Babies who have just learned to crawl, and toddlers up to three, need a reason to move across the floor. Parents want a walking mother duck toy that leads the way. It paddles its feet, nods, works its bill, quacks, sings and lights up, and small ducklings follow at its tail. A parent chooses whether it walks, only plays, or is off, and whether it goes straight or in a circle to either side. The child has three buttons to press. The duck should notice a wall ahead and stop. It is used indoors and is wiped clean with a damp cloth.

The ducklings already exist. Each has a steel disc behind a rounded bill tip of 8 mm radius, 32 mm above the floor.

| Target | Value |
|---|---|
| Yearly volume | 150,000 |
| Overall size | at most 145 mm wide, 130 mm long, 205 mm high |
| Mass with cells | at most 450 g |
| Walking speed | 0.1 to 0.2 m/s |
| Pull of the ducklings | 0.3 N |
| Floors | hard floors and thin, firm mats |
| Supply | 4.5 V from household AA cells (IEC LR6) |
| Power for movement | 1.5 W |
| Playing time on one set | 4 h |
| Stored sound | at least 2 min |
| Toy safety | EN 71-1 for under 36 months: no loose small parts after a 90 N pull and drops from 850 mm |
| Electrical safety | IEC 62115: cells reached only with a tool |
| Fingers | no 5 mm rod enters beside a driven part; anything that opens wider closes with at most 2 N |
| Factory cost | at most €8 without cells |

**Design reasoning**

**1. The child loads it more than the walking does**

At the 450 g limit the duck weighs 4.4 N. With rolling resistance taken as 5% of that, plus 0.3 N for the ducklings, it needs about 0.5 N at the floor. A child may pull with 90 N. So the motor can be small, while hips, wings, tyres and neck are sized for hands.

**2. Wheels carry, feet paddle**

A duck that stands on one foot needs that sole under its centre of mass. Within 145 mm of width, the two soles would have to interlock under the belly and would scissor fingers. I use two drive wheels and a tail wheel, and hang the feet outside the body with their soles 8 mm up. If the duck leans sideways, a sole lands after about 11°. A nub 25 mm ahead of the axle and 5 mm up catches a forward tip at about the same angle.

**3. Nodding and turning on one axle**

The tyres sit 1.8 mm off the axle's centre, both to the same side. The tail wheel runs 46.3 mm behind the axle, so the body nods 2.2° each way.

The tail fork clicks into straight ahead or 35° to either side, which gives a circle of about 68 mm radius. On a 43.4 mm track the outer wheel then travels almost twice as far as the inner.
- Two fixed wheels would scrub.
- A left wheel free on the axle would lose step with the right one, and the duck would rock sideways.

So the left disc is fixed off centre like the right wheel, and a PP rim with its tyre slips round that disc. I estimate slip at 0.2 N, to be tested. The axle carries at least half of 3.7 N, so the right tyre grips with about 0.55 N at a friction of 0.6. Straight ahead they give 0.75 N together, against 0.5 N. In a right-hand circle the left wheel overtakes its disc, and the slip rim brakes with 0.2 N instead.

**4. One motor for wheels, feet and bill**

A second motor for the bill would add a driver, a lead and a fuse, which the €8 aim argues against. One brushed 130 motor draws 0.33 A at 4.5 V, which is 1.5 W, and gives 0.8 mN m at 8,000 rpm.

A 40-tooth gear of module 0.5 on the axle would be 10 mm in radius, as large as the wheel, and would scrape the floor. The reduction is therefore made higher up: 10:30, 10:30, 10:36 and 10:42 to a crank shaft, whose gear also turns an 18-tooth axle gear. That is 58.3:1, or 137 rpm and 0.14 m/s on 20 mm tyres.

Torque at the axle:
- Traction: 0.5 N × 11.8 mm = 6 mN m
- Lifting the nod: at most 4.4 N × 1.8 mm = 8 mN m
- Feet and bill: about 10 mN m at the crank × 18/42 = 4 mN m
- Needed: 18 mN m. Available: 0.8 × 58.3 = 47 mN m, about 30 after five meshes.

A sprung face clutch on the third shaft slips at an estimated 22 to 27 mN m. That is 40 to 49 at the axle before losses, so it lets go only when a child holds a wheel, a foot or the bill. The 2 mm steel shafts run in greased moulded bores; at these loads ball bearings would only add cost.

**5. Hips that survive a pull**

Two cranks of 3.35 mm radius, half a turn apart, run in slotted levers 27.2 mm from the hip. Each foot swings 7° each way, 8 mm at the sole, at 59 strides a minute. A 12 mm boss on the leg turns in the shell, with the lever keyed and screwed on inside. At 10 mm, a 90 N pull would bring it to an estimated 41 MPa, close to the yield of ABS; at 12 mm it is about 41 × (10/12)³ = 24 MPa. A peg meets the end of its pocket at 8.4°, 1.4° past the stride, so a hand that forces the foot outward past its stride can bend lever and crank by only about 0.6 mm before the shell takes the load. Pushed back from the end of its stride, the foot meets the crank at dead centre, with 15° to go to the other stop. Lever and crank take that push alone, and their strength there has to be worked out.

**6. A bill that only a spring can shut**

A two-lobed cam lifts a rod by 2.8 mm. The rod lifts the tail of the lower bill, 10 mm behind its pivot, and opens it by about 16°. A cam that also pulled the bill shut would put motor force on a finger. Instead a spring shuts it, with about 1 N shut and 2 N open. Where the mouth gapes 5 mm, 17 mm from the pivot, that is 1.2 N.

**7. Cells upright**

Three AA cells lying across the belly take 45 mm of length. The steering axis then moves back from 40 to about 70 mm. That fits in 130 mm, but the nod drops to 1.4° and the tail wheel crowds the ducklings. Upright, the cells take 15 mm of length just behind the axle. The price is a higher centre of mass.

**8. Two sides and a belly**

With left and right shells, the hip bearings, wing sockets and screw bosses all lie along the mould's pull. A top and bottom split would need slides for them. A belly plate carries cells, gearbox, steering and switch, so the works are built on a bench before the shells close. Ribs in the shells rest on the gearbox and pass the body's weight to the wheels.

Shells are 2 mm ABS: it takes tapping screws and cement, and PP would not cement. White, green, yellow and red are moulded in, so nothing is painted. The tail cap holds the speaker and an 8 × 3 mm magnet, 32 mm above the floor behind 1.4 mm of plastic.

**9. Electrics**

The main board lies above the cells, with a 1.1 A resettable fuse, a 0.5 A one for the motor and a voice chip with 170 s of sound. Infrared emitter and receiver look out through black tubes in the chest lens, so the chest light can't blind the receiver. Leads run from keyed plugs, and none crosses a moving joint.

**Making**
- Shells, head, wings, feet, collar, belly and gearbox: injection moulded ABS, which 150,000 a year pays for.
- Gears, cam, cranks, levers, fork and detent: moulded acetal, for sliding and wear.
- Tyres: TPE moulded on to their rims, since a loose ring is a small part.
- Shafts: cold-headed steel, with shoulders that locate gears and flats that clock wheels and cranks.
- Contacts: stamped steel, nickel plated. Key mat: silicone.
- Bought: motor, speaker, switch, magnet, plugs and 26 tapping screws, 24 of them 2.6 × 8 mm.

**Assembly and service**
1. Build clutch, shafts and motor into the right gearbox half; close it; press on wheels and cranks.
2. Fit contacts, fork, detent, slider and switch board to the belly plate, then gearbox and main board.
3. Fit speaker and magnet to the tail cap, and lens and light board to the bib.
4. Screw wing, foot and lever to each shell.
5. Hold the bib in front, close the right shell, cap and left shell round the works, and plug in each lead before it is shut in. Funnelled slots find the crank pins.
6. Close the head round the bills and their spring, set it on the neck and screw the collar round both.
7. Fit cells and door. Its screw is captive; the owner opens nothing else.

**Check**
- Volume: met by moulding, though the screw holes in the wing roots have to be drilled.
- Size: met, 128 × 112 × 182 mm.
- Mass: met, 380 g estimated.
- Speed: met straight ahead, 0.14 m/s, and in a left-hand circle, 0.14 × 68 / 90 = 0.11 m/s. Missed in a right-hand one: as far as the right tyre grips, it gives 0.14 × 68 / 46 = 0.21 m/s. With a second slip rim the outer wheel would set the pace, at 0.11 m/s again.
- Ducklings: missed in a right-hand circle, else to be tested. Straight ahead the drive gives an estimated 0.75 N against 0.5 N. In a right-hand circle it may fall to (0.55 × 46 - 0.2 × 90) / 68 = 0.11 N, with the wheels' track radii in mm. That is too little even for the duck alone, which needs about 0.2 N; that is the price of the slip rim. The right wheel must get a slip rim too, and both must slip only at about 0.4 N. The duck's weight alone gives each rim 0.2 N, and two such rims would drive with 0.4 N straight ahead, against 0.5 N. So how to press the rims harder on their discs has to be worked out, and the slip tested. Then both push in either circle, where their tracks of 46 and 90 mm radius ask for 0.5 × 68 / (46 + 90) = 0.25 N from each. The magnet's hold is to be tested too.
- Floors: to be tested on mats. With the wheels at their low point the gear housing clears the floor by about 1.6 mm and a dipped toe by about 1.5 mm. Thick or soft carpet will stop it; that is the price of small wheels and a deep nod.
- Supply and movement power: met, 4.5 V and 1.5 W.
- Playing time: missed with constant sound and light, else to be tested. The motor alone uses 1.3 Ah in 4 h; at 0.5 A with sound and light it is 2 Ah, but at that current an alkaline AA cell gives about 1.5 Ah, or 3 h. Sound and light must come in bursts, whose length has to be worked out.
- Sound: met, 170 s.
- Wall sensing: to be tested.
- Controls: met but for the right-hand circle, with a slider for walk, play and off, and three buttons.
- Damp cloth: to be tested. About half of the sound holes open on to the speaker, so its cone must be plastic film, not paper; the others open into the body beside it.
- EN 71-1: to be tested. At 90 N I estimate 24 MPa in the hip boss.
- IEC 62115: tool-only door met; the rest to be tested.
- Fingers: missed under the chin. As the bill opens, the motor pushes it down toward the collar with far more than 2 N, and a finger fits between them. The bill rod must be split by a spring that gives before the chin presses with 2 N, yet still opens the bill; its force has to be worked out, and it adds two pieces. The rest is to be tested. The wheel slot opens to about 4.4 mm at one end, while the tyre passes the other with 0.8 mm. With each end 0.5 mm further out it would open to just under 5 mm, with no margin. The bill's 1.2 N is an estimate. A toe that comes down on a finger lifts the light duck, at about 1 N.
- Cost: not costed. One motor, plain bores, coloured resin, and one lever and one crank shape for both sides serve it.

**Open points**

The model that follows doesn't have these changes yet:
- Sprung bill rod: it holds up the release, since a child could be hurt.
- Second slip rim: it holds up the release too, since without it the duck can't pull its ducklings, or perhaps even itself, round to the right.

design.py (build123d, millimetres) builds the pieces and their assembly, and ends with product, the parts list, where each made piece names the folder of its shop programs. Its other words: bodies: what moves as one, the first standing still; joins: how the copies of a body hold; joints: a tree, each at 0 in the pose drawn; holds_by: the pair that keeps a setting, or hand, or load; stops: copies that meet at the end of a range; loops: pins that close a linkage; couples: gears, screws, belts and cables; followers: pushed along until they touch; rolls: how it runs on the floor; springs: their two ends; cables: drawn only; order: each copy with the way it comes from, and how far; show: about six seconds of the product at work; along: threaded on before the wire is fixed; wobbles: wheels off centre; bends: pressed aside as the other moves; yearly: how many are made in a year; spec: the ratings, loads, sizes and flows of such a product; turn: leaves its place by turning; drives: what moves each axis. Part 1 of 3:

FILE: design.py
import math
from functools import cache

from build123d import *


# The duck faces -y, +x is its left side, and the drive axle lies at y = 0.

# Moulding
WALL = 2.0
LAP = 1.3  # the right halves have a tongue along the seam
THIN = 1.4  # wall of gearbox, ribs and frames
RIB_T = 1.6  # at the shells' widest
DRAFT = 0.6
SEAM = 0.1  # each half stops this far short of the middle
GAP = 0.15  # round every inserted panel
PLAY = 0.2  # on the diameter of running bores
PRESS = 0.06  # on the diameter of pressed bores

# Tapping screws
SCREW_D, SCREW_HEAD_D, LONG_SCREW, SHORT_SCREW = 2.6, 4.9, 8, 6
PILOT_D, CLEAR_D, BOSS_D, SINK_D, TUBE_D = 2, 2.9, 5.2, 5.1, 7.8  # a cored pilot widens from its floor
SPIGOT = 1.0
TIP_ROOM = 0.5  # under a screw's point
LEAD_IN = 0.5  # on spigots, pins and the mouths that they enter

# Body: rows of z, front, widest and rear y, and half width
BODY = [(10.8, -22.3, 13, 46.7, 26.9), (11.1, -25, 12.9, 49.4, 29.6), (11.9, -27.1, 12.7, 51.6, 31.6), (13.4, -28.9, 12.4, 53.6, 33.3), (16, -31, 12, 56.2, 35.2),
        (20, -33.4, 11.6, 59.5, 37.4), (26, -36, 11.1, 63.4, 40.1), (33, -38, 10.7, 66.6, 42.5), (40, -39.2, 10.5, 68.4, 44.1), (47, -39.6, 10.4, 69, 44.4),
        (55, -39.2, 10.3, 68.2, 44), (65, -37.4, 10.2, 65, 42.3), (75, -34, 10.1, 59.5, 39.3), (85, -28.8, 10, 51.8, 34.9),
        (93, -23, 10, 43.9, 30.2), (100, -16.3, 10, 35.8, 25)]
FULLNESS = 2.2
BELLY_Z, SHOULDER_Z = 11, 99
SHELL_SCREWS = [(-29.7, 30), (48.3, 22), (46, 78)]  # y, z
SHELL_JOINT_X = -12  # where tubes and bosses meet
TAIL = (52, 84, 15, 7.5, 40)  # tail tuft: y, z, half length, radius, rise
BELLY_LUGS = [(-15.6, 20, 3.6), (3, 27.2, 1.6), (24, 27.2, 3.6), (41, 18.6, 3.6)]  # y, inner x and height of the lugs over the belly plate
BODY_RIBS, BODY_RIB_X = [(55, -6.5, 70), (62.5, -6.5, 70), (70, -6.5, 70), (38, -34, -10), (38, 38, 70)], 28  # z, from and to y
FENDER = [(14.4, 14.65), (11.4, 14.65), (10.1, 17), (8.1, 19.3), (9.3, 20.4), (11.5, 17.9), (12.4, 16.25), (14.4, 16.25)]  # y, z of the guards before and behind each wheel
STEADY, STEADY_D = (2.5, 46), 2.8  # y, z and peg of the posts that steady the gearbox
SADDLE_X, SADDLE_T, SADDLE_W, SADDLE_RISE = 12, 2.2, 6.6, 21  # the ribs that set the body on top of the gearbox

# Bib and chest lens
BIB_PROUD, BIB_LOW, BIB_HIGH, BIB_REAR = 0.6, 48, 92, -8.3
BIB_TAB_W, BIB_TAB_Z = 13.6, 42
BIB_LIP_X = (9, 18)
LIP_IN, LIP_BACK, LIP_W = WALL + 0.15, WALL + 1.45, 1.8  # lips behind the shell wall
LENS_W, LENS_H, LENS_R, LENS_Z, LENS_FRONT = 22.4, 14, 3.5, 59, -42.7
LIGHT_Y, LIGHT_SCREW_X, LENS_FLANGE, SENSOR_X, HOOD_D = -29.6, 15.6, 1.2, 6.2, 5.9
HOOD_L = LIGHT_Y - LENS_FRONT - 0.4
HOOD_RIB_T, HOOD_RIB_W, HOOD_PLAY = 1.2, 9.2, 0.25  # a rib across each tube stops on the inside of the lens
HOOD_SEAT = LIGHT_Y - LENS_FRONT - WALL - HOOD_PLAY

# Tail cap with grille, towing magnet and speaker
CAP_Z, CAP_HALF_W, CAP_HALF_H = 46, 20.7, 25.5
GRILLE_Z, DISH_R, DISH_Y = 32, 9, 64.3
GRILLE = [(7, 2.0, range(0, 360, 30)), (12, 2.2, range(0, 181, 30)), (17, 2.0, range(30, 151, 30))]  # radius, hole, angles
MAGNET_D, MAGNET_T, MAGNET_Y, COVER_T = 8, 3, 59.9, 1.2
SPEAKER_D, SPEAKER_T, SPEAKER_Y, SPEAKER_SCREW_X = 28, 5.2, 58.6, 17.3
CLAMP_T, CLAMP_R = 1.6, 5.5
CAP_FOOT_X, CAP_FOOT_Y, CAP_FOOT_H = (19.6, 22.1), 57.4, 10  # the cap stands on a gusseted ledge of each shell

# Neck, collar, buttons and head
NECK_Y, NECK_R, NECK_FLANGE_R, NECK_JOINT_Z = 10, 13, 15.5, 102.9
NECK_PILOT, NECK_DRAFT, NECK_PINCH = 1.5, 0.035, 0.015  # depth of the head in the body's ring, slope of their butt, bite of the collar on each flange
GATE_ROOM = 0.6
COLLAR_R, COLLAR_LOW, COLLAR_HIGH, COLLAR_WALL, COLLAR_CONE, COLLAR_CONE_R = 31.5, 99.2, 115.1, 1.6, 1.1, 25.5
COLLAR_Z = (COLLAR_LOW + COLLAR_HIGH) / 2
COLLAR_SCREW_X, PANEL_Y, PANEL_W, PANEL_H = 24.5, -22, 33, 12.6
COLLAR_PILOT_D = 1.8  # floor of the long core, which widens to 2.1 where the thread grips
BUTTON_D, BUTTON_XS, BUTTON_TRAVEL = 7, (-10, 0, 10), 0.9
KEYS_Y, KEYS_SCREW_X, MAT_H, MAT_PEGS = -7.6, 17.3, 5.5, [(-5, 3), (5, -3)]
PILL_D, PILL_T = 3.5, 0.5
HEAD = [(13, 115.3), (22, 117), (30, 123.5), (33.8, 134), (33.8, 145), (30.5, 157.5), (22.5, 169), (12, 175), (0, 176.7)]  # radius, z
HEAD_SCREWS, HEAD_JOINT_X = [(27, 133), (8, 162)], -12
HEAD_RIBS, HEAD_RIB_X = (125.5, 147, 154.5), 18
HEIGHT = 182
EYE_Z, EYE_TURN, EYE_R, EYE_PROUD = 152, 38, 11, 1.0

# Bill: rows of height over the mouth, front, widest and rear y, and half width
MOUTH_Z, BILL_WALL, BILL_FULLNESS = 133, 1.5, 2.6
UPPER_BILL = [(-1, -41.6, -19, -10.9, 17.1), (2.5, -40.9, -19, -11.2, 16.5), (5, -38.3, -19, -11.5, 14.7), (7, -33.5, -19, -12, 11.9), (8.4, -27.5, -19, -12.8, 8), (9, -23, -18.5, -14, 4.5)]
LOWER_BILL = [(-6, -28, -19, -14, 6), (-5.3, -33, -19, -12.7, 10), (-3.9, -37, -19, -11.8, 13.2), (-2, -39.2, -19, -11.3, 15.1), (1, -40, -19, -10.9, 16)]
MOUTH = [(17.4, 9.5, 2.3), (16.2, 10.8, 3.3)]  # half width, height and fullness of the opening above and below
BILL_PIVOT, BILL_PIN_D, BILL_PIN_L, BILL_TAIL_W, BILL_TAIL_T = (-5.5, 131.5), 2.8, 7.5, 8, 4
BILL_SPRING_D, BILL_SPRING_WIRE, BILL_SPRING_L, BILL_SPRING_FREE = 4.5, 0.3, 6.5, 9.5

# Wings, in a plane that droops from the shoulder: the long feather as y and radius, the short ones as x, y, half length, radius and turn outward
WING_AT, WING_DROOP, WING_WALL = (40, 0, 86), 40, 1.8
FEATHER_X, FEATHER = 8.7, [(-32.4, 0), (-30.6, 4), (-27, 5.9), (-22.5, 7.1), (-16, 8.5), (-8, 9.3), (0, 8.7), (7, 5.9), (11, 0)]
LOBES = [(15.6, -8.6, 14, 8.6, 25), (19, -2.3, 12, 6.6, 64)]
WING_PEGS = [(8.7, -21), (18.5, -5)]
WING_ROOT, WING_ROOT_X, WING_KEY, WING_KEY_R, WING_WEB_X = (-2.5, 80), 29.5, 8, 1.5, -0.7

# Feet: the sole's edge as x and y from the hip; the inner side is scooped to clear the body
HIP_Y, HIP_Z, LEG_DROP, LEG_X, LEG_R, FOOT_WALL = 22, 41, 33, 42.1, 8, 1.6
SOLE = [(33, -8.8), (33, -14.5), (33.2, -20.9), (33.5, -27.6), (34.3, -31), (35.7, -33), (38.3, -34.2), (41, -34.5), (42.6, -34.8), (45, -36.1), (48, -36.8),
        (51, -36.3), (53.7, -34.1), (55.3, -32.5), (58.3, -32), (61.3, -29.6), (62.9, -25.5), (62.5, -20.2), (60.9, -13.5), (58.2, -6.1),
        (54.5, 1.1), (50.6, 6.6), (46.8, 9.3), (41.7, 10.2), (37, 9.8), (34.5, 7.5), (33.4, 2), (33.1, -3.1)]
FOOT_LEVELS = [(0, 1), (2, 0.992), (4, 0.977), (5.9, 0.95), (7.6, 0.9), (8.9, 0.82), (9.7, 0.71), (10.2, 0.58), (10.45, 0.44), (10.6, 0.29), (10.66, 0.14)]  # height, scale
FOOT_CROWN, FOOT_SCOOP, FOOT_RIM_R = (49, -10), 5, 0.5
LEG = [(-29, 8.6, 7.7), (0, LEG_R, 7.4)]  # z, half width, depth
HIP_D, HIP_FLAT, HIP_KEY_X, LEVER_X, LEVER_T, LEVER_HUB_R = 12, 4.6, 33, 27.9, 2, 7.8
LEG_STOP, LEG_PEG_D, LEG_PEG_DROP, LEG_PEG_X, LEG_HOLLOW = 8.4, 6, 13, 37.3, 3.8  # a peg ends the swing just past the stride
HIP_PILOT_D, HIP_PILOT_X = 1.8, 44.5  # floor of the long core, which widens to 2.1 where the thread grips
SLOT_FUNNEL = 0.7  # leads the crank pin into the lever

# Belly plate
PLATE = (-23.8, 13, 48.2, 28.4)  # front, widest and rear y, half width
PLATE_T = 1.8
PLATE_TOP = BELLY_Z + PLATE_T
FLANGE_LOW, FLANGE_TOP, FLANGE_W = 13.4, 14.6, 1.1
NUB_Y, NUB_D, NUB_Z = -25, 5, 5
SLOT_X, SLOT_Y = (19, 24.6), 12.6
BULGE_X, BULGE_STEP, BULGE_WALL, BULGE_EDGE = 18.7, -6, 1.1, 1.3
SMALL_BULGE, LARGE_BULGE = (7, 5.5), (9.4, 6.5)  # half width and depth under the axle
PLATE_SCREW = (-15.3, -12.2)
PLATE_SCREW_Z = 13.2
SLIDER_Y, OPENING_W, OPENING_H, KNOB_W, SLIDER_TRAVEL = -17.8, 15.2, 8.1, 8.2, 3.5
SLIDER_W, SLIDER_T, SWITCH_Z, SWITCH_SCREW = 9.9, 1.4, 22, (17.1, -18)

# Battery door and well
DOOR = [(-24, 14.8, 2.8), (-5.1, 14.8, 2), (-5.1, 5.6, 5), (5.1, 5.6, 5), (5.1, 14.8, 2), (24, 14.8, 2.8), (24, 29.7, 2), (19.6, 37.7, 1.5),
        (11, 37.7, 1.5), (8.7, 31.5, 1.5), (-24, 31.5, 2.8)]
DOOR_GAP, DOOR_SCREW_Y, LABEL = 0.35, 10.6, (14.8, 12.4, 24.4)
DOOR_NIBS = [(-18.8, 14.8 - 0.55), (18.3, 14.8 - 0.55), (-13.7, 31.5 + 0.55), (15.7, 37.7 + 0.55)]
TONGUES = [(-20.9, 31.5, 4.2, 3), (15, 37.7, 7.6, 1.25)]  # x, y of the edge, width, thickness of the root
DOOR_TOP, TONGUE_TOP, DOOR_NECK = PLATE_TOP + 1, PLATE_TOP + 2.2, 6  # the door is thicker under the cells, and out to its tongues and ear
DOOR_SCREW_D, DOOR_SCREW_L, DOOR_THREAD_L, DOOR_WAIST_D, DOOR_KEEP_D = 2.5, 8, 3, 1.8, 2.1  # the thread is wider than the hole in the door
DOOR_SCREW_Z, NUT_Z, NUT_FLATS, NUT_T, NUT_BOSS_D = 13.5, 18.6, 5, 2, 8.4  # ISO 4032 M2.5 nut
CELL_Y, CELL_PITCH, CELL_L, WELL_W = 23.1, 15, 50.3, 15  # IEC LR6 (AA) cells
CONTACT_T, CONTACT_W, PICKUP_Y, PICKUP_SPRING_Y, STAKE_D = 0.4, 5.4, 35.2, 33.8, 1.8
BRIDGE_PEG, TERMINAL_PEG, TAG, DIMPLE_D, DIMPLE_H = 2.1, 5.2, 8.2, 2.8, 0.5  # a dimple meets each cell's plus
GUARD_GAP, GUARD_H = 7.6, CONTACT_T + DIMPLE_H + 0.5  # two ribs pass the 5.5 by 1 pip wherever it lies in the well, and keep the flat end of a reversed cell off the dimple
CELL_SPRING_D, CELL_SPRING_WIRE, CELL_SPRING_L, CELL_SPRING_FREE = 5, 0.45, 4.5, 7.5
CELL_Z = DOOR_TOP + CONTACT_T + CELL_SPRING_L
ROOF_Z = CELL_Z + CELL_L + DIMPLE_H + CONTACT_T
MAIN_Z, MAIN_POST = 76, (7.5, 6)

# Wheels and tail fork
WHEEL_D, TYRE_W, TRACK, THROW, HUB_D = 20, 4, 43.4, 1.8, 7.5
RIM_D, TAIL_RIM_D = 15.6, 6.2  # each tyre is moulded on to its rim, over a bead, in a grade that bonds to it
DISC_D, DISC_T, RIM_SNAP, HUB_FLOOR = 13, 1.6, 0.25, 0.9  # the left rim slips on its off-centre disc, so that the duck can turn
AXLE_Z = WHEEL_D / 2
STEER_Y, TRAIL, STEER_RANGE = 39.8, 6.5, 35
TAIL_WHEEL_D, TAIL_WHEEL_W, FORK_W, FORK_SLOT, FORK_OVER = 9, 3.6, 9.4, 4.8, 12
STEM_D, STEM_FLATS, STEM_SEAT_Z, STEER_PLATE_Z, STEER_PLATE_T, STEER_HUB_T = 6, 4.2, 12.2, 15.8, 1.8, 3
DETENT_R, DETENT_NUB, LEAF_SPAN, LEAF_T, LEAF_PEG_D = 5.5, 1.2, 24, 1.35, 2.4

# Gear train, 58.3:1 to the wheels; teeth, bores, cam and slots are greased
MODULE, SHIFT, BACKLASH, SHAFT_D, GEAR_PIN_D = 0.5, 0.3, 0.05, 2, 1.5
PINION, WHEEL, CLUTCH, CRANK_GEAR, AXLE_GEAR = 10, 30, 36, 42, 18
SHAFT_FLAT, SHOULDER_D, SHOULDER_L, DOG_SHAFT_D = 0.6, 3.2, 1, 1.5  # flats clock wheels and cranks; gears, cam and dog stop on shoulders
BOX_X = 18.5
BOX_IN = BOX_X - THIN
FACE_W, GEAR_W, PINION_W, HUB_L, SHAFT_EDGE = 2.5, 4, 6, 6, 0.3
FINAL_X, CLUTCH_X, SECOND_X, FIRST_X, MOTOR_X = -15.3, 5, 4.5, 8.1, 7.9
DOG_R, DOG_H, DOG_L, DOGS = 4.2, 0.7, 5, 6
CLUTCH_SPRING_D, CLUTCH_SPRING_WIRE, CLUTCH_SPRING_X, CLUTCH_SPRING_FREE = 5.2, 0.55, -10, 18.5
CRANK_R, CRANK_PIN_D, CRANK_X, CRANK_BORE = 3.35, 3, 24.2, 2.5
CRANK_T = LEVER_X - 0.4 - CRANK_X
CRANK_HUB_D, CRANK_HUB_L = 4.8, 2
CRANK_BOSS_X = CRANK_X - CRANK_HUB_L - 0.2
CAM_HIGH, CAM_LOW, ROD_Y, ROD_W, ROD_T = 6, 3.2, 4.5, 3.4, 3
MOTOR_D, MOTOR_FLAT, MOTOR_L = 20, 15, 25  # 130-size can
BOX_TOP = 67.7
BOX = [(-10, 14.6), (10, 14.6), (13, 19.5, 4), (13, 31, 6), (8, 39.5, 4), (8, BOX_TOP, 4), (-25.6, BOX_TOP, 6), (-25.6, 44.3, 4),
       (-20.2, 40.9, 3), (-20.2, 29.5, 5), (-13.1, 23.6, 2), (-13.1, 19.5, 4)]
BOX_SCREWS = [(-23, 36.4), (-6, 70.4), (10.7, 58)]
BOX_PEGS = [(-18, 69.3), (9.7, 46)]
LUG_TOP = PLATE_SCREW_Z + LONG_SCREW + TIP_ROOM + 1

# Boards and leads
BOARD_T, LIGHT_T, MAIN_Y, SWITCH_Y = 1.6, 0.8, CELL_Y + 1, -19.4
SERIES = {"XH": (2.5, 4.9, 2.35, 3.4, 7, 9.8), "PH": (2, 3.9, 1.7, 2.8, 6, 8), "PicoBlade": (1.25, 3, 2.05, 1.15, 4.2, 5.7)}  # pitch, length past the end pins, body behind and before the pins, height, mated height
SOCKETS = {"Battery": ("XH", 2, 15.5, 9.5, 90), "Switch": ("PH", 3, 14.5, -11.1, 0), "Motor": ("PH", 2, -15.5, -11.1, 0),
           "Speaker": ("PicoBlade", 2, 6, 11.6, 0), "Key": ("PH", 4, 0, -11.1, 0), "Light": ("PH", 5, -16.1, 7.3, -90)}  # series, ways, x, y and turn on the main board
SWITCH_PADS, KEY_PADS, LIGHT_PADS = [(x, -2.6) for x in (8.4, 10.6, 12.8)], [(x, 0) for x in (-4.2, -2.4, 2.4, 4.2)], [(x, 4.1) for x in (4, 2, 0, -2, -4)]
POWER_WIRE, SIGNAL_WIRE, LEAD_SLOT, LEAD_Z = 1.1, 0.8, 10.6, 91


def next_shaft(at, teeth_a, teeth_b, angle):
    """The y and z of the shaft whose gear meshes with one at `at`, at that angle from +y."""
    reach = MODULE * (teeth_a + teeth_b) / 2
    return at[0] + reach * math.cos(math.radians(angle)), at[1] + reach * math.sin(math.radians(angle))


MESH_ANGLES = (90, 132, 79, 90, 180)
AXLE_AT, TAIL_AT = (0, AXLE_Z), (STEER_Y + TRAIL, TAIL_WHEEL_D / 2)
CRANK_AT = next_shaft(AXLE_AT, AXLE_GEAR, CRANK_GEAR, MESH_ANGLES[0])
CLUTCH_AT = next_shaft(CRANK_AT, CRANK_GEAR, PINION, MESH_ANGLES[1])
SECOND_AT = next_shaft(CLUTCH_AT, CLUTCH, PINION, MESH_ANGLES[2])
FIRST_AT = next_shaft(SECOND_AT, WHEEL, PINION, MESH_ANGLES[3])
MOTOR_AT = next_shaft(FIRST_AT, WHEEL, PINION, MESH_ANGLES[4])
LEVER_L = math.dist((HIP_Y, HIP_Z), CRANK_AT)
LEVER_TURN = math.degrees(math.atan2(CRANK_AT[1] - HIP_Z, CRANK_AT[0] - HIP_Y))
STRIDE = math.degrees(math.atan(CRANK_R / LEVER_L))
ROD_TOP = MOUTH_Z - SEAM - BILL_TAIL_T + 1.4
SHOULDER_X = FINAL_X + HUB_L
CAM_L = ROD_T / 2 - SHOULDER_X - SHOULDER_L
BILL_ROOF_Z = MOUTH_Z - SEAM + BILL_SPRING_L
BILL_PINS = [(BILL_PIVOT[0], BILL_ROOF_Z + BILL_PIN_D / 2), (ROD_Y, BILL_ROOF_Z + BILL_PIN_D / 2)]


# Shapes that many pieces share

def pin(root, tip, d, draft=DRAFT):
    """A round post or cored hole, d across at its tip and wider toward its root."""
    run = Vector(tip) - Vector(root)
    plane = Plane(root, z_dir=run)
    if not draft:
        return Solid.make_cylinder(d / 2, run.length, plane)
    return Solid.make_cone(d / 2 + run.length * math.tan(math.radians(draft)), d / 2, run.length, plane)


def pin_x(at, root, tip, d, draft=DRAFT):
    return pin((root, *at), (tip, *at), d, draft)


def pin_y(at, root, tip, d, draft=DRAFT):
    return pin((at[0], root, at[1]), (at[0], tip, at[1]), d, draft)


def pin_z(at, root, tip, d, draft=DRAFT):
    return pin((*at, root), (*at, tip), d, draft)


def pointed(along, at, root, tip, d, draft=DRAFT, edge=LEAD_IN):
    """A post with a lead-in at its tip."""
    neck = tip + math.copysign(edge, root - tip)
    return along(at, root, neck, d, draft).fuse(along(at, neck, tip, d - 2 * edge, 45))


def mouth(along, at, face, inward, d, edge=LEAD_IN):
    """The lead-in of a hole that runs from a face, up (1) or down (-1) its axis."""
    return along(at, face - inward * 0.1, face + inward * (edge + 0.1), d - 0.2, 45)


def upward(wire):
    face = Face(wire)
    return face if face.normal_at().Z > 0 else -face


def outline(*corners):
    """A face through corners (u, v) or (u, v, radius)."""
    face = upward(Wire.make_polygon([c[:2] for c in corners]))
    for corner in corners:
        if len(corner) > 2 and corner[2]:
            face = face.fillet_2d(corner[2], [min(face.vertices(), key=lambda v: math.dist((v.X, v.Y), corner[:2]))])
    return upward(face.outer_wire())


def rect(u0, u1, v0, v1, r=0):
    return outline((u0, v0, r), (u1, v0, r), (u1, v1, r), (u0, v1, r))


def tile(at, w, h, r=0):
    return rect(at[0] - w / 2, at[0] + w / 2, at[1] - h / 2, at[1] + h / 2, r)


def link(a, b, ra, rb=None):
    """Two round ends joined by their tangents."""
    rb = rb or ra
    a, b = Vector(*a), Vector(*b)
    way = (b - a).normalized()
    lean = math.degrees(math.acos((ra - rb) / (b - a).length))
    left, right = way.rotate(Axis.Z, lean), way.rotate(Axis.Z, -lean)
    return upward(Wire([Edge.make_three_point_arc(a + left * ra, a - way * ra, a + right * ra), Edge.make_line(a + right * ra, b + right * rb),
                        Edge.make_three_point_arc(b + right * rb, b + way * rb, b + left * rb), Edge.make_line(b + left * rb, a + left * ra)]))


def keyed(d, flat):
    """A circle with one flat, on its +u side."""
    side = math.sqrt(d * d / 4 - flat * flat)
    return upward(Wire([Edge.make_three_point_arc((flat, side), (-d / 2, 0), (flat, -side)), Edge.make_line((flat, -side), (flat, side))]))


def two_flats(d, across):
    """A circle with a flat on each side of u."""
    u, v = across / 2, math.sqrt(d * d - across * across) / 2
    return upward(Wire([Edge.make_line((u, -v), (u, v)), Edge.make_three_point_arc((u, v), (0, d / 2), (-u, v)),
                        Edge.make_line((-u, v), (-u, -v)), Edge.make_three_point_arc((-u, -v), (0, -d / 2), (u, -v))]))


def grown(face, by):
    return upward(face.outer_wire().offset_2d(by)) if by else face


def pad(face, axis, root, tip, draft=DRAFT):
    """The face drawn along an axis from root to tip, narrowing by the draft. Its u and v are y and z, x and z, or x and y."""
    plane, sense = {"x": (Plane.YZ, 1), "y": (Plane.XZ, -1), "z": (Plane.XY, 1)}[axis]
    run = abs(tip - root)
    if draft:
        end = face.outer_wire().offset_2d(-run * math.tan(math.radians(draft)), Kind.INTERSECTION)
        solid = Solid.make_loft([face.outer_wire(), upward(end).outer_wire().moved(Pos(0, 0, run))], ruled=True)
    else:
        solid = Solid.extrude(face, (0, 0, run))
    if (tip - root) * sense < 0:
        solid = solid.mirror(Plane.XY)
    return solid.moved(plane.offset(root * sense).location)


def block(x0, x1, y0, y1, z0, z1):
    return Solid.make_box(x1 - x0, y1 - y0, z1 - z0, Plane((x0, y0, z0)))


def turned(face, at=(0, 0)):
    """The face, drawn as radius and z, turned about an upright axis; its seam lies toward -x."""
    return Solid.revolve(face.moved(Plane.XZ.location), 360, Axis.Z).moved(Location((*at, 0), (0, 0, 180)))


def oval(z, front, widest, rear, half, fullness=FULLNESS):
    """A level egg-shaped section."""
    points = []
    for k in range(20):
        c, s = -math.cos(k * math.pi / 10), -math.sin(k * math.pi / 10)
        r = (abs(c) ** fullness + abs(s) ** fullness) ** (-1 / fullness)
        points.append(Vector(half * r * c, widest + r * s * (rear - widest if s > 0 else widest - front), z))
    return Wire([Edge.make_spline(points, periodic=True, parameters=list(range(21)))])


def hull(rows, inset=0, fullness=FULLNESS):
    """A smooth body through rows of egg-shaped sections, or the room that lies `inset` inside it."""
    wires = []
    for k, (z, front, widest, rear, half) in enumerate(rows):
        low, high = rows[max(k - 1, 0)], rows[min(k + 1, len(rows) - 1)]
        lean = [math.atan2(abs(high[i]) - abs(low[i]), high[0] - low[0]) for i in (1, 3, 4)]
        rise = inset * sum(map(math.sin, lean)) / 3
        step = [inset * math.cos(a) + (inset * math.sin(a) - rise) * math.sin(a) for a in lean]
        wires.append(oval(z + rise, front + step[0], widest, rear - step[1], half - step[2], fullness))
    return Solid.make_loft(wires)


def inset_curve(points, inset, start, end, side=90):
    """A smooth curve through points, or the one that runs `inset` beside it."""
    points = [Vector(*p) for p in points]
    ways = [Vector(*start).normalized(), *(((p - a).normalized() + (b - p).normalized()).normalized() for a, p, b in zip(points, points[1:], points[2:])), Vector(*end).normalized()]
    return Edge.make_spline([p + way.rotate(Axis.Z, side) * inset for p, way in zip(points, ways)], [ways[0], ways[-1]], scale=False)


def spheroid(half_length, radius):
    """A feather or lobe along x."""
    arc = Edge.make_ellipse(half_length, radius, start_angle=0, end_angle=180)
    return Solid.revolve(Face(Wire([arc, Edge.make_line(arc @ 1, arc @ 0)])), 360, Axis.X)


def both(solid):
    return [solid, solid.mirror(Plane.YZ)]


def fused(*solids):
    return solids[0].fuse(*solids[1:])


def screw_tube(at, outside, joint, along=pin_x):
    """The tube that takes a screw's head, and its holes."""
    floor = joint + WALL
    return along(at, outside, joint - SPIGOT, TUBE_D), [along(at, outside + 5, floor, SINK_D, 0.5), along(at, floor + 1, joint - 1, CLEAR_D, 0),
                                                        along(at, joint - SPIGOT - 1, joint, BOSS_D + PLAY, 0)]


def stake(at, z, staked, d=STAKE_D, through=CONTACT_T):
    """A peg through a piece that lies at z, with its head as melted down or as moulded."""
    spread, head_h, top = 1.5, 0.5, z + through
    if staked:
        return pin_z(at, z - 0.3, top, d, 0).fuse(pin_z(at, top, top + head_h, spread * d, 0))
    return pin_z(at, z - 0.3, top + head_h * spread ** 2, d, 0)


# Body

@cache
def skin(inset=0):
    return hull(BODY, inset)


def trunk(inset=0):
    """The left half of the body up to the shoulder; a room inside it runs past the seam."""
    return skin(inset) & pad(rect(-60, 80, 0, SHOULDER_Z - inset), "x", -2 if inset else SEAM, 50)


def tail_tuft(inset=0):
    y, z, half_length, radius, rise = TAIL
    return spheroid(half_length - inset, radius - inset).moved(Plane.YZ.location * Location((y, z, 0), (0, 0, rise)) * Rot(-90, 0, 0))


def bib_window(grow=0):
    """The left half of the opening that the bib fills."""
    side = outline((-50, BIB_LOW + 0.6), (BIB_REAR, BIB_LOW, 3), (BIB_REAR, 68, 30), (BIB_REAR - 4, BIB_HIGH, 3), (-50, BIB_HIGH - 0.6))
    tab = rect(-BIB_TAB_W / 2 - grow, BIB_TAB_W / 2 + grow, BIB_TAB_Z - grow, BIB_LOW + 4, 2)
    return pad(grown(side, grow), "x", -2 if grow > 0 else 0, 50), pad(tab, "y", -34, -45, 1)


def cap_window(grow=0):
    wires = [oval(-y, CAP_Z - CAP_HALF_H - more, CAP_Z, CAP_Z + CAP_HALF_H + more, CAP_HALF_W + more, 2.35) for y, more in ((50, grow + 0.25), (75, grow - 0.25))]
    return Solid.make_loft([wire.moved(Plane.XZ.location) for wire in wires], ruled=True)


def plate_outline(grow=0):
    front, widest, rear, half = PLATE
    return upward(oval(0, front - grow, widest, rear + grow, half + grow))


def nub_ear(grow=0):
    r = NUB_D / 2 + 0.1 + grow
    return outline((-r - 3, -21), (-r - 3, -23.3 - grow), (-r, -23.6 - grow, 1.0), (-r, NUB_Y - r, r - 0.05), (r, NUB_Y - r, r - 0.05), (r, -23.6 - grow, 1.0), (r + 3, -23.3 - grow), (r + 3, -21))


def wheel_slot():
    return pad(rect(*SLOT_X, -SLOT_Y, SLOT_Y, 0.9), "z", 0, FLANGE_TOP, 0)


def hip_recess(grow=0):
    return link((HIP_Y, HIP_Z), (HIP_Y, HIP_Z - 17), LEG_R + 0.8 + grow, LEG_R + 3.8 + grow)


def leg_pocket(grow=0):
    """The blind slot in which the leg's peg swings."""
    slack, turn = 0.3, math.radians(LEG_STOP)
    y, z = LEG_PEG_DROP * math.sin(turn) - slack, HIP_Z - LEG_PEG_DROP * math.cos(turn)
    return link((HIP_Y - y, z), (HIP_Y + y, z), LEG_PEG_D / 2 + slack + grow)


def wing_socket(grow=0):
    """The square key of the wing's root, left side."""
    return pad(tile(WING_ROOT, WING_KEY + 2 * grow, WING_KEY + 2 * grow, WING_KEY_R + grow), "x", 41.5, WING_ROOT_X - max(grow - 0.1, 0), 1)


def collar_lip(r):
    """How far above and below the collar's middle the flanges bear on its conical lips."""
    return COLLAR_HIGH - COLLAR_WALL - COLLAR_Z + COLLAR_CONE * (1 - 2 * r / (COLLAR_CONE_R - COLLAR_WALL * 0.2)) + NECK_PINCH


def neck_ring():
    """The head butts on it inside a rim, and the collar's lower lip wedges under its flange."""
    r, rim, top = NECK_R - WALL, NECK_R + PLAY / 2, NECK_JOINT_Z + NECK_PILOT
    return turned(outline((r, SHOULDER_Z - 1), (NECK_R, SHOULDER_Z - 1), *((at, COLLAR_Z - collar_lip(at)) for at in (NECK_R, NECK_FLANGE_R)), (NECK_FLANGE_R, top - 0.1),
                          (rim + LEAD_IN, top), (rim, top - LEAD_IN), (rim, NECK_JOINT_Z - (rim - r) * NECK_DRAFT), (r, NECK_JOINT_Z)), (0, NECK_Y))


def neck_key(grow=0):
    return tile((0, NECK_JOINT_Z + 0.2), 1.6 + 2 * grow, 5.6 + 2 * grow)


def lap(shape, tongue):
    """The tongue along a seam, or the rebate that takes it; shape(inset) is the whole that the halves enclose."""
    if tongue:
        return shape(WALL / 2 + 0.05) & block(SEAM - LAP, SEAM, -60, 90, 0, 200), Mode.ADD
    return shape(WALL / 2 - 0.05) & block(-1, LAP, -60, 90, 0, 200), Mode.SUBTRACT


def saddle():
    """A deep rib with a foot, which takes the wheels' load from the gearbox into the shell."""
    root, y = 44, STEADY[0]
    low = BOX_TOP + 0.05 - root * math.tan(math.radians(DRAFT))
    ribs = pad(outline((y + SADDLE_T / 2 - SADDLE_W, low), (y + SADDLE_T / 2, low), (y + SADDLE_T / 2, low + SADDLE_RISE), (y - SADDLE_T / 2, low + SADDLE_RISE),
                       (y - SADDLE_T / 2, low + 3), (y + SADDLE_T / 2 - SADDLE_W, low + 3)), "x", root, SADDLE_X - 1)
    side = outline((SADDLE_X, BOX_TOP + 0.8), (SADDLE_X + 3, BOX_TOP - 1), (root + 1, BOX_TOP - 1), (root + 1, 92), (SADDLE_X + 18, 92), (SADDLE_X, BOX_TOP + 3))
    return ribs & pad(side, "y", -10, 10, 0)


def cap_ledge():
    """The ledge under the tail cap's foot, and its two gussets."""
    root, tip = 38, CAP_FOOT_X[0] + 0.8
    face, low, high = CAP_FOOT_Y + 0.1, CAP_Z - CAP_FOOT_H / 2, CAP_Z + CAP_FOOT_H / 2
    return pad(outline((face, low), (face, high), (face - 10, high), (face - 10, high - WALL), (face - WALL, high - WALL), (face - WALL, low + WALL), (face - 10, low + WALL), (face - 10, low)), "x", root, tip)


def body_half(tongue):
    """What both shells share, drawn on the left."""
    seat_x = LEG_X - 0.3
    left = block(SEAM, 60, -60, 90, 0, 120)
    with BuildPart() as half:
        add(trunk())
        add([tail_tuft() & left, neck_ring() & left])
        seam, how = lap(trunk, tongue)
        add(seam, mode=how)
        add([trunk(WALL), tail_tuft(WALL)], mode=Mode.SUBTRACT)
        # hip seat, bearing and stop, wing socket, gearbox steady and saddle, ledge for the tail cap, lugs for the belly plate, ribs and wheel guards
        inside = [pad(hip_recess(WALL), "x", 46, seat_x - WALL), pin_x((HIP_Y, HIP_Z), seat_x, HIP_KEY_X + 0.2, HIP_D + 3.2), wing_socket(WALL + 0.1),
                  pad(leg_pocket(1.6), "x", 42, LEG_PEG_X - 2), pad(tile((HIP_Y, HIP_Z - 7.6), 8, 3.2), "x", 42, LEG_PEG_X - 2), pin_x(STEADY, 46, BOX_X + 0.2, 3.8),
                  pad(tile((STEADY[0], STEADY[1] - 5), RIB_T, 10), "x", 44, BOX_X + 1) & pad(outline((BOX_X, STEADY[1] + 1), (BOX_X, STEADY[1]), (44, STEADY[1] - 9), (44, STEADY[1] + 1)), "y", -5, 10, 0),
                  saddle(), cap_ledge(),
                  *(pad(tile((y, FLANGE_TOP + 0.05 + h / 2), 3, h), "x", x + 12, x) for y, x, h in BELLY_LUGS),
                  *(pad(rect(y0, y1, z - RIB_T / 2, z + RIB_T / 2), "x", 43.5, BODY_RIB_X) for z, y0, y1 in BODY_RIBS),
                  *(pad(outline(*((s * y, z) for y, z in FENDER)), "x", 40, SLOT_X[0] + 0.2) for s in (-1, 1))]
        add(fused(*inside) & skin(WALL / 2))
        add(pointed(pin_x, STEADY, BOX_X + 1, BOX_IN - 0.8, STEADY_D, 0, 0.8))
        add([pad(hip_recess(), "x", 46, seat_x, 2), pad(leg_pocket(0.1), "x", 43, LEG_PEG_X - 0.4)], mode=Mode.SUBTRACT)
        add([pin_x((HIP_Y, HIP_Z), 47, 30, HIP_D + PLAY), mouth(pin_x, (HIP_Y, HIP_Z), seat_x, -1, HIP_D + 0.5, 0.7), wing_socket(0.1), pin_x(WING_ROOT, 31, 25, CLEAR_D, 0)], mode=Mode.SUBTRACT)
        # openings for bib, tail cap, belly plate and wheel
        for opening in (*bib_window(GAP), cap_window(GAP), pad(plate_outline(GAP), "z", 9, FLANGE_TOP - 0.2, 0), pad(nub_ear(GAP), "z", 9, FLANGE_TOP, 0), wheel_slot()):
            add(opening, mode=Mode.SUBTRACT)
        # guide for the bill rod, way for the button lead, notch for the collar's key, relief under the head's gate
        add([pad(tile((0, ROD_Y), ROD_T + 0.3, ROD_W + 0.4), "z", 95, 100, 0), pad(tile((0, NECK_Y + 3.8), LEAD_SLOT, 5, 1.5), "z", 95, 100, 0),
             pad(neck_key(0.1), "y", NECK_Y + 9, NECK_Y + 17, 0), pin_z((0, NECK_Y), NECK_JOINT_Z - GATE_ROOM, COLLAR_Z, 2 * NECK_R, 0) & block(-1, 3.5, NECK_Y, 30, 90, 120)], mode=Mode.SUBTRACT)
    return half.part


def make_body_shell_left():
    with BuildPart() as shell:
        add(body_half(False))
        tubes = [screw_tube(at, 40, SHELL_JOINT_X) for at in SHELL_SCREWS]
        other_wall = block(-20, -2, -60, 90, 0, 120) - skin(WALL + GAP)
        add([(tube & skin(WALL / 2)) - other_wall for tube, _ in tubes])
        add([hole for _, holes in tubes for hole in holes], mode=Mode.SUBTRACT)
    return shell.part


def make_body_shell_right():
    with BuildPart() as shell:
        add(body_half(True).mirror(Plane.YZ))
        add([pointed(pin_x, at, -40, SHELL_JOINT_X, BOSS_D) & skin(WALL / 2).mirror(Plane.YZ) for at in SHELL_SCREWS])
        add([pin_x(at, SHELL_JOINT_X + 1, SHELL_JOINT_X - 9, PILOT_D) for at in SHELL_SCREWS], mode=Mode.SUBTRACT)
    return shell.part


def bib_outline(grow=0):
    side, tab = bib_window(grow)
    return fused(*both(side), tab).clean()


def lens_outline(grow=0):
    return tile((0, LENS_Z), LENS_W + 2 * grow, LENS_H + 2 * grow, LENS_R + grow)


def bib_lips():
    return [solid for z in (BIB_LOW, BIB_HIGH) for solid in both(pad(rect(*BIB_LIP_X, z - LIP_W - 0.2, z + LIP_W), "y", -12, -45))]


def make_bib():
    posts = [(x, LENS_Z) for x in (-LIGHT_SCREW_X, LIGHT_SCREW_X)]
    with BuildPart() as bib:
        add(skin(-BIB_PROUD) & bib_outline())
        add(skin(WALL - BIB_PROUD), mode=Mode.SUBTRACT)
        # lips behind the shells, frame for the lens and posts for the light board
        for lip in bib_lips():
            add((lip & skin(0.3) & bib_outline(0.04)).fuse(lip & skin(LIP_IN)) - skin(LIP_BACK))
        ties = both(pad(rect(LENS_W / 2 + 1, LIGHT_SCREW_X, LENS_Z - 2.2, LENS_Z + 2.2), "y", -42, LIGHT_Y - LENS_FLANGE - 0.4))
        add(fused(pad(lens_outline(THIN + GAP), "y", -42, LIGHT_Y - LENS_FLANGE - GAP), *ties, *(pin_y(at, -42, LIGHT_Y, BOSS_D) for at in posts)) & skin(0.3))
        add(pad(lens_outline(GAP), "y", LIGHT_Y - LENS_FLANGE + 0.01, -45), mode=Mode.SUBTRACT)
        add([pin_y(at, LIGHT_Y + 1, LIGHT_Y + LIGHT_T - SHORT_SCREW - TIP_ROOM, PILOT_D) for at in posts], mode=Mode.SUBTRACT)
    return bib.part


def make_chest_lens():
    with BuildPart() as lens:
        add(pad(lens_outline(), "y", LIGHT_Y - LENS_FLANGE, LENS_FRONT - 1))
        add(pin_z((0, LENS_FRONT + 110), 0, 100, 220, 0), mode=Mode.INTERSECT)
        fillet(lens.faces().sort_by(Axis.Y)[0].edges(), 1.2)
        add(pad(lens_outline(LENS_FLANGE), "y", LIGHT_Y, LIGHT_Y - LENS_FLANGE, 0))
        add(pad(lens_outline(-THIN), "y", LIGHT_Y + 0.1, LENS_FRONT + WALL), mode=Mode.SUBTRACT)
        add([pin_y((s * SENSOR_X, LENS_Z), LENS_FRONT + WALL + 0.1, LENS_FRONT - 1, HOOD_D + PLAY) for s in (-1, 1)], mode=Mode.SUBTRACT)  # the hood's tubes look out
    return lens.part


def make_sensor_hood():
    """Two black tubes reach through the lens, so that neither the emitter nor the chest light between them shines into the receiver."""
    low, high = 1.6, 2.8
    tubes = [(s * SENSOR_X, 0) for s in (-1, 1)]
    with BuildPart() as hood:
        add(pad(tile((0, 0), LENS_W - 2 * THIN - 0.4, LENS_H - 2 * THIN - 0.4, 2), "z", low, high, 0))
        add([solid for at in tubes for solid in (pin_z(at, low, 0, HOOD_D), pointed(pin_z, at, low, HOOD_L, HOOD_D, edge=0.3))])
        add([pad(tile(at, HOOD_RIB_T, HOOD_RIB_W), "z", high, HOOD_SEAT) for at in tubes])
        add([*(pin_z(at, -0.1, HOOD_L + 0.1, 3.8) for at in tubes), pin_z((0, 0), 0, 4, 4.4, 0)], mode=Mode.SUBTRACT)
    return hood.part


def grille_holes():
    return [((r * math.cos(math.radians(a)), GRILLE_Z + r * math.sin(math.radians(a))), d) for r, d, angles in GRILLE for a in angles]


def dish(grow=0):
    """The ball that leaves the hollow amid the sound holes."""
    return Solid.make_sphere(DISH_R + grow).moved(Location((0, DISH_Y + DISH_R, GRILLE_Z), (0, 0, 90)))


def make_tail_cap():
    posts = [(x, CAP_Z) for x in (-SPEAKER_SCREW_X, SPEAKER_SCREW_X)]
    centre, clamp_y = (0, GRILLE_Z), SPEAKER_Y - SPEAKER_T
    with BuildPart() as cap:
        add(skin() & cap_window())
        add(skin(LIP_IN) & cap_window(LIP_W))  # rim behind the shells
        add(skin(LIP_BACK), mode=Mode.SUBTRACT)
        add(skin(WALL) & cap_window(-THIN), mode=Mode.SUBTRACT)
        # speaker seat, clamp posts, magnet pocket and feet
        seat = pin_y((0, CAP_Z), 70, SPEAKER_Y - 2, SPEAKER_D + 2.4, 1) - pin_y((0, CAP_Z), SPEAKER_Y - 3, 71, SPEAKER_D - 2.4, 1.2)
        seat -= [pin_y((0, CAP_Z), SPEAKER_Y - 3, SPEAKER_Y, SPEAKER_D + 0.2, 1), pad(rect(-20, 20, 20, CAP_Z - 3.2), "y", 50, 72, 1)]
        add(fused(seat, pin_y(centre, 70, MAGNET_Y - COVER_T, MAGNET_D + 3, 1), dish(WALL - 0.2), *(pin_y(at, 70, clamp_y, BOSS_D, 1) for at in posts)) & skin(WALL / 2))
        add([foot & skin(LIP_IN + 0.4) for foot in both(pad(rect(*CAP_FOOT_X, CAP_Z - CAP_FOOT_H / 2, CAP_Z + CAP_FOOT_H / 2), "y", 63, CAP_FOOT_Y))])
        add([pin_y(centre, 55, MAGNET_Y + MAGNET_T, MAGNET_D + 0.05), *(pin_y(at, clamp_y - 1, clamp_y + 7.2, PILOT_D) for at in posts)], mode=Mode.SUBTRACT)
        add(dish(), mode=Mode.SUBTRACT)
        add([pin_y(at, 71, 59, d - 0.2, 1) for at, d in grille_holes()], mode=Mode.SUBTRACT)
    return cap.part


def make_magnet_cover():
    with BuildPart() as cover:
        Cylinder(MAGNET_D / 2, COVER_T, align=(Align.CENTER, Align.CENTER, Align.MIN))
        chamfer(cover.edges().filter_by(GeomType.CIRCLE), 0.2)
    return cover.part


def make_speaker_clamp():
    with BuildPart() as clamp:
        with BuildSketch():
            SlotCenterToCenter(2 * SPEAKER_SCREW_X, 6)
            Circle(CLAMP_R)
            with GridLocations(2 * SPEAKER_SCREW_X, 0, 2, 1):
                Circle(CLEAR_D / 2, mode=Mode.SUBTRACT)
        extrude(amount=CLAMP_T)
        add(pin_z((0, 0), 0, -0.3, 3, 30))
    return clamp.part


# Wings

@cache
def wing_body(inset=0):
    edge = inset_curve(FEATHER, inset, (0, 1), (0, -1), -90)
    feather = Solid.revolve(Face(Wire([edge, Edge.make_line(edge @ 1, edge @ 0)])), 360, Axis.X).moved(Location((FEATHER_X, 0, 0), (0, 0, 90)) * Rot(180, 0, 0))
    return fused(feather, *(spheroid(half_length - inset, radius - inset).moved(Location((x, y, 0), (0, 0, turn - 90)) * Rot(180, 0, 0)) for x, y, half_length, radius, turn in LOBES))


def wing_place(side):
    return Location((side * WING_AT[0], *WING_AT[1:]), (0, side * WING_DROOP, 0))


def wing_pilot():
    """The screw's hole along the left wing's key; it lies aslant to the mould's pull, and is drilled."""
    return pin_x(WING_ROOT, WING_ROOT_X, WING_ROOT_X + LONG_SCREW, PILOT_D, 0).moved(wing_place(1).inverse())


@cache
def make_wing_top_left():
    with BuildPart() as wing:
        add(wing_body() & block(-20, 50, -50, 30, 0, 20))
        add(wing_body(WING_WALL), mode=Mode.SUBTRACT)
        for at in WING_PEGS:
            add([pin_z(at, 9, 0, 3.4) & wing_body(WING_WALL / 2), pin_z(at, 0.5, -2.2, 2, 0), pin_z(at, -2.2, -2.7, 1.5, 26)])
    return wing.part


@cache
def make_wing_under_left():
    local = wing_place(1).inverse()
    with BuildPart() as wing:
        add(wing_body() & block(-20, 50, -50, 30, -20, 0))
        add([wing_socket().moved(local), block(WING_WEB_X, 2, WING_ROOT[0] - WING_KEY / 2 + 0.2, WING_ROOT[0] + WING_KEY / 2 - 0.2, -6, 0)])
        add(wing_body(WING_WALL), mode=Mode.SUBTRACT)
        add([pin_z(at, -9, 0, 4.4) & wing_body(WING_WALL / 2) for at in WING_PEGS])
        add(pad(rect(-1, 14, WING_ROOT[0] - RIB_T / 2, WING_ROOT[0] + RIB_T / 2), "z", -9, -0.4) & wing_body(WING_WALL / 2))  # carries the root into the wing
        add([pin_z(at, 1, -4, 2.2, 0) for at in WING_PEGS], mode=Mode.SUBTRACT)
        # the screw's hole, and a groove above and below it that thins the key
        y, z = WING_ROOT
        grooves = [outline(*((WING_ROOT_X + run, z + s * (WING_KEY / 2 - deep)) for run, deep in ((-1, -0.2), (-1, 1.2), (6, 1.2), (8, -0.2)))) for s in (-1, 1)]
        add([wing_pilot(), *(pad(groove, "y", y - 1.1, y + 1.1, 0).moved(local) for groove in grooves)], mode=Mode.SUBTRACT)
    return wing.part


def mirrored(part):
    with BuildPart() as other:
        add(part)
        mirror(about=Plane.YZ, mode=Mode.REPLACE)
    return other.part


def make_wing_top_right():
    return mirrored(make_wing_top_left())


def make_wing_under_right():
    return mirrored(make_wing_under_left())


# Feet and their levers; the origin lies on the hip's axis

def foot_body(inset=0, below=0):
    """The webbed foot, or its hollow."""
    edge = [Vector(*p) for p in SOLE]
    runs = [0]
    for a, b in zip(edge, edge[1:] + edge[:1]):
        runs.append(runs[-1] + (b - a).length)
    edge = [p + ((p - a).normalized() + (b - p).normalized()).normalized().rotate(Axis.Z, 90) * inset for a, p, b in zip(edge[-1:] + edge, edge, edge[1:] + edge[:1])]
    crown, top, wires = Vector(*FOOT_CROWN), FOOT_LEVELS[-1][0], []
    for height, size in FOOT_LEVELS:
        lean = FOOT_SCOOP * size ** 2 * height / top
        z = height * (top - inset) / top - LEG_DROP - below * (height == 0)
        scoop = [lean * max(0, (44 - x) / 11) * max(0, 1 - ((y + 14) / 24) ** 2) for x, y in SOLE]
        wires.append(Wire([Edge.make_spline([crown + (p - crown) * size + Vector(s, 0, z) for p, s in zip(edge, scoop)], periodic=True, parameters=runs)]))
    return Solid.make_loft(wires)


def leg_body():
    """The half-oval shank, and the dome that rounds it off over the hip."""
    sections = [Wire([Edge.make_ellipse(half, depth, Plane((LEG_X, 0, z), (0, 1, 0), (0, 0, 1)), 180, 360), Edge.make_line((LEG_X, half, z), (LEG_X, -half, z))]) for z, half, depth in LEG]
    quarter = Edge.make_ellipse(LEG_R, LEG[-1][2], Plane((LEG_X, 0, 0), (0, 1, 0), (0, 0, 1)), 270, 360)
    dome = Solid.revolve(Face(Wire([quarter, *Wire.make_polygon([quarter @ 1, (LEG_X, 0, 0), quarter @ 0], close=False).edges()])), 180, Axis.X)
    return Solid.make_loft(sections, ruled=True).fuse(dome)


def leg_hollow(grow=0):
    return pad(link((0, -9.5), (0, -17), LEG_R - WALL + grow), "x", LEG_X - 1, LEG_X + LEG_HOLLOW + grow, 18)

@cache
def make_foot_left():
    with BuildPart() as foot:
        add(foot_body())
        add(leg_body())
        add(foot_body(FOOT_WALL, 0.3), mode=Mode.SUBTRACT)
        fillet(foot.faces().sort_by(Axis.Z)[0].edges(), FOOT_RIM_R)
        # the leg's hollow side with its rib, the keyed hip boss and the stop peg
        add(leg_hollow(), mode=Mode.SUBTRACT)
        floor, peg = LEG_X + LEG_HOLLOW + 0.3, (0, -LEG_PEG_DROP)
        key = pad(keyed(HIP_D - 0.1, HIP_FLAT).rotate(Axis.Z, LEVER_TURN), "x", HIP_KEY_X, LEVER_X + LEVER_T) & pointed(pin_x, (0, 0), LEG_X, LEVER_X + LEVER_T, HIP_D, 0)
        add([pin_x((0, 0), floor, HIP_KEY_X, HIP_D), pin_x((0, 0), floor - 0.2, LEG_X, HIP_D + 1.4), pin_x((0, 0), LEG_X, LEG_X - 0.7, HIP_D, 45), key,
             pin_x(peg, floor, LEG_PEG_X, LEG_PEG_D), pad(rect(-1.4, 1.4, -23.5, -2), "x", floor, LEG_X + 0.1)])
        add([pin_x((0, 0), LEVER_X, HIP_PILOT_X, HIP_PILOT_D), pin_x(peg, LEG_PEG_X - 1, LEG_X + LEG_HOLLOW, 2.4)], mode=Mode.SUBTRACT)
    return foot.part


def make_foot_right():
    return mirrored(make_foot_left())


def slot_funnel(grow=0):
    end = CRANK_R + 0.3
    return pad(link((LEVER_L - end, 0), (LEVER_L + end, 0), (CRANK_PIN_D + PLAY) / 2 + SLOT_FUNNEL + 0.1 + grow), "z", -0.1, SLOT_FUNNEL + 0.2, 45)


def make_leg_lever():
    hub_h = HIP_KEY_X - LEVER_X
    with BuildPart() as lever:
        with BuildSketch():
            add(link((0, 0), (LEVER_L + CRANK_R, 0), LEVER_HUB_R, 3.5))
            with Locations((LEVER_L, 0)):
                SlotCenterToCenter(2 * CRANK_R + 0.6, CRANK_PIN_D + PLAY, mode=Mode.SUBTRACT)
            Circle(CLEAR_D / 2, mode=Mode.SUBTRACT)
        extrude(amount=LEVER_T)
        add(pin_z((0, 0), LEVER_T, hub_h, HIP_D + 3.2))
        add(pad(keyed(HIP_D + 0.1, HIP_FLAT + 0.1), "z", hub_h, LEVER_T), mode=Mode.SUBTRACT)
        add(slot_funnel(), mode=Mode.SUBTRACT)
    return lever.part


# Head, bill and collar

def head_body(inset=0):
    edge = inset_curve(HEAD, inset, (1, 0.1), (-1, 0))
    throat = [(NECK_R - inset, NECK_JOINT_Z - 1), (NECK_R - inset, (edge @ 0).Y - 0.15)] if inset else [(NECK_R - 0.3, NECK_JOINT_Z + (WALL - 0.3) * NECK_DRAFT), (NECK_R, NECK_JOINT_Z + 0.4)]
    base = [edge @ 1, (0, NECK_JOINT_Z - (1 if inset else (NECK_R - WALL) * NECK_DRAFT)), *throat, edge @ 0]
    return turned(upward(Wire([edge, *Wire.make_polygon(base, close=False).edges()])), (0, NECK_Y))


def eye():
    """The ball of which a low dome stands out of the face."""
    way = Vector(math.sin(math.radians(EYE_TURN)), -math.cos(math.radians(EYE_TURN)), 0)
    out = (way + Vector(0, 0, 0.27)).normalized()
    return Solid.make_sphere(EYE_R).moved(Pos(Vector(0, NECK_Y, EYE_Z) + way * 32.4 - out * (EYE_R - EYE_PROUD)))


def head_half(tongue):
    top = COLLAR_Z + collar_lip(NECK_FLANGE_R)
    flange = outline((NECK_R - 1, top - 1.9), (NECK_FLANGE_R, top - 1.6), (NECK_FLANGE_R, top), (NECK_R - 1, COLLAR_Z + collar_lip(NECK_R - 1)))
    feathers = [spheroid(7, 2.7).moved(Plane.YZ.location * Location((NECK_Y + y, HEIGHT - drop, 0), (0, 0, turn)) * Rot(-90, 0, 0)) for y, drop, turn in ((-3.4, 8, 125), (0, 7, 90), (3.4, 8, 55))]
    with BuildPart() as half:
        add(head_body())
        add([turned(flange, (0, NECK_Y)), eye(), *feathers])
        add(block(SEAM, 60, -60, 90, 90, 200), mode=Mode.INTERSECT)
        seam, how = lap(lambda inset: head_body(inset) & block(-9, 9, -40, 60, COLLAR_HIGH + 0.5, 190), tongue)
        add(seam, mode=how)
        add(head_body(WALL), mode=Mode.SUBTRACT)
        add([pad(tile((NECK_Y, z), 70, RIB_T), "x", 34, HEAD_RIB_X) & head_body(WALL / 2) for z in HEAD_RIBS])
        # bosses for the bills' pins, tied by webs
        add([pad(link(BILL_PINS[0], at, RIB_T / 2), "x", 34, 9) & head_body(WALL / 2) for at in (BILL_PIVOT, BILL_PINS[1])])
        for at in (BILL_PIVOT, *BILL_PINS):
            add(pin_x(at, 36, BILL_TAIL_W / 2 + 0.2, BILL_PIN_D + 2.6) & head_body(WALL / 2))
            add(pin_x(at, 1, 29, BILL_PIN_D - 0.3) & head_body(WALL + 0.1), mode=Mode.SUBTRACT)
            add(mouth(pin_x, at, BILL_TAIL_W / 2 + 0.2, 1, BILL_PIN_D + PLAY), mode=Mode.SUBTRACT)
        # the mouth: its ledges carry the upper bill, and its lower edge stops the lower one
        for (half_w, half_h, fullness), z0, z1 in zip(MOUTH, (MOUTH_Z, 110), (150, MOUTH_Z)):
            add(pad(upward(oval(0, MOUTH_Z - half_h, MOUTH_Z, MOUTH_Z + half_h, half_w, fullness)), "y", -14.5, -30, 0) & block(-30, 30, -40, 0, z0, z1), mode=Mode.SUBTRACT)
        # notches for the collar's key and for the button lead, both open at the foot
        add([pad(neck_key(0.1), "y", NECK_Y + 9, NECK_Y + 17, 0), pad(rect(-LEAD_SLOT / 2, LEAD_SLOT / 2, SHOULDER_Z, COLLAR_Z + 1.2, 1), "y", NECK_Y - 17, NECK_Y - 8, 0)], mode=Mode.SUBTRACT)
    return half.part


def make_head_left():
    with BuildPart() as head:
        add(head_half(False))
        tubes = [screw_tube(at, 36, HEAD_JOINT_X) for at in HEAD_SCREWS]
        add([tube & head_body(WALL / 2) for tube, _ in tubes])
        add([hole for _, holes in tubes for hole in holes], mode=Mode.SUBTRACT)
    return head.part


def make_head_right():
    with BuildPart() as head:
        add(head_half(True).mirror(Plane.YZ))
        add([pointed(pin_x, at, -36, HEAD_JOINT_X, BOSS_D) & head_body(WALL / 2).mirror(Plane.YZ) for at in HEAD_SCREWS])
        add([pin_x(at, HEAD_JOINT_X + 1, HEAD_JOINT_X - 10, PILOT_D) for at in HEAD_SCREWS], mode=Mode.SUBTRACT)
    return head.part


def bill_body(rows, inset=0):
    squash = 1 - inset / max(abs(row[0]) for row in rows)
    return Solid.make_loft([oval(MOUTH_Z + z * squash, front + inset, widest, rear - inset, half - inset, BILL_FULLNESS) for z, front, widest, rear, half in rows])


def make_upper_bill():
    half_w = BILL_TAIL_W / 2
    with BuildPart() as bill:
        add(bill_body(UPPER_BILL))
        root = outline((-13.5, MOUTH_Z - 1), (-10.5, MOUTH_Z - 1), (-10.2, BILL_ROOF_Z + 1.4), (-13.5, BILL_ROOF_Z + 1.4))
        add(pad(root, "x", -6, 6, 0) & pad(rect(-half_w - 0.2, half_w + 0.2, -15, 0), "z", MOUTH_Z - 1, BILL_ROOF_Z + 2))
        add(block(-30, 30, -50, 20, MOUTH_Z + SEAM, 160), mode=Mode.INTERSECT)
        add(pad(rect(-half_w, half_w, -13.5, ROD_Y + 3.5, 1), "z", BILL_ROOF_Z, BILL_ROOF_Z + BILL_PIN_D + 0.1, 0))
        add(bill_body(UPPER_BILL, BILL_WALL), mode=Mode.SUBTRACT)
        add([solid for at in BILL_PINS for solid in both(pointed(pin_x, at, 0, half_w + BILL_PIN_L, BILL_PIN_D - 0.04, 0))])
        add(pin_z((0, ROD_Y), BILL_ROOF_Z + 0.5, BILL_ROOF_Z - 1.2, BILL_SPRING_D - 1.1, 3))
    return bill.part


def make_lower_bill():
    half_w, rim = BILL_TAIL_W / 2, MOUTH_Z - SEAM
    with BuildPart() as bill:
        add(bill_body(LOWER_BILL))
        add(block(-30, 30, -50, 20, 100, rim), mode=Mode.INTERSECT)
        add(pad(rect(-half_w, half_w, -14, ROD_Y + 4, 1), "z", rim, rim - BILL_TAIL_T))
        add(pad(rect(-8, 8, -14.8, -13.3, 0.4), "z", rim - 1, MOUTH_Z - 10, 1))  # screens the gap under the chin
        add(bill_body(LOWER_BILL, BILL_WALL), mode=Mode.SUBTRACT)
        add(both(pad(outline((-11.5, rim - 0.3), (-14, rim - 0.3), (-27, rim - 5), (-11.5, rim - 6)), "x", half_w - 1.4, half_w - 0.2, 0) & bill_body(LOWER_BILL, BILL_WALL / 2)))  # ribs in front of the tail
        add(both(pointed(pin_x, BILL_PIVOT, 0, half_w + BILL_PIN_L, BILL_PIN_D - 0.1, 0)))
        add(pin_z((0, ROD_Y), rim - 0.5, rim + 1.2, BILL_SPRING_D - 1.1, 3))
        add(pad(tile((0, ROD_Y + 0.2), ROD_T + 1.4, ROD_W + 2, 0.5), "z", rim - BILL_TAIL_T - 0.1, ROD_TOP, 12), mode=Mode.SUBTRACT)  # holds the rod's tip
    return bill.part
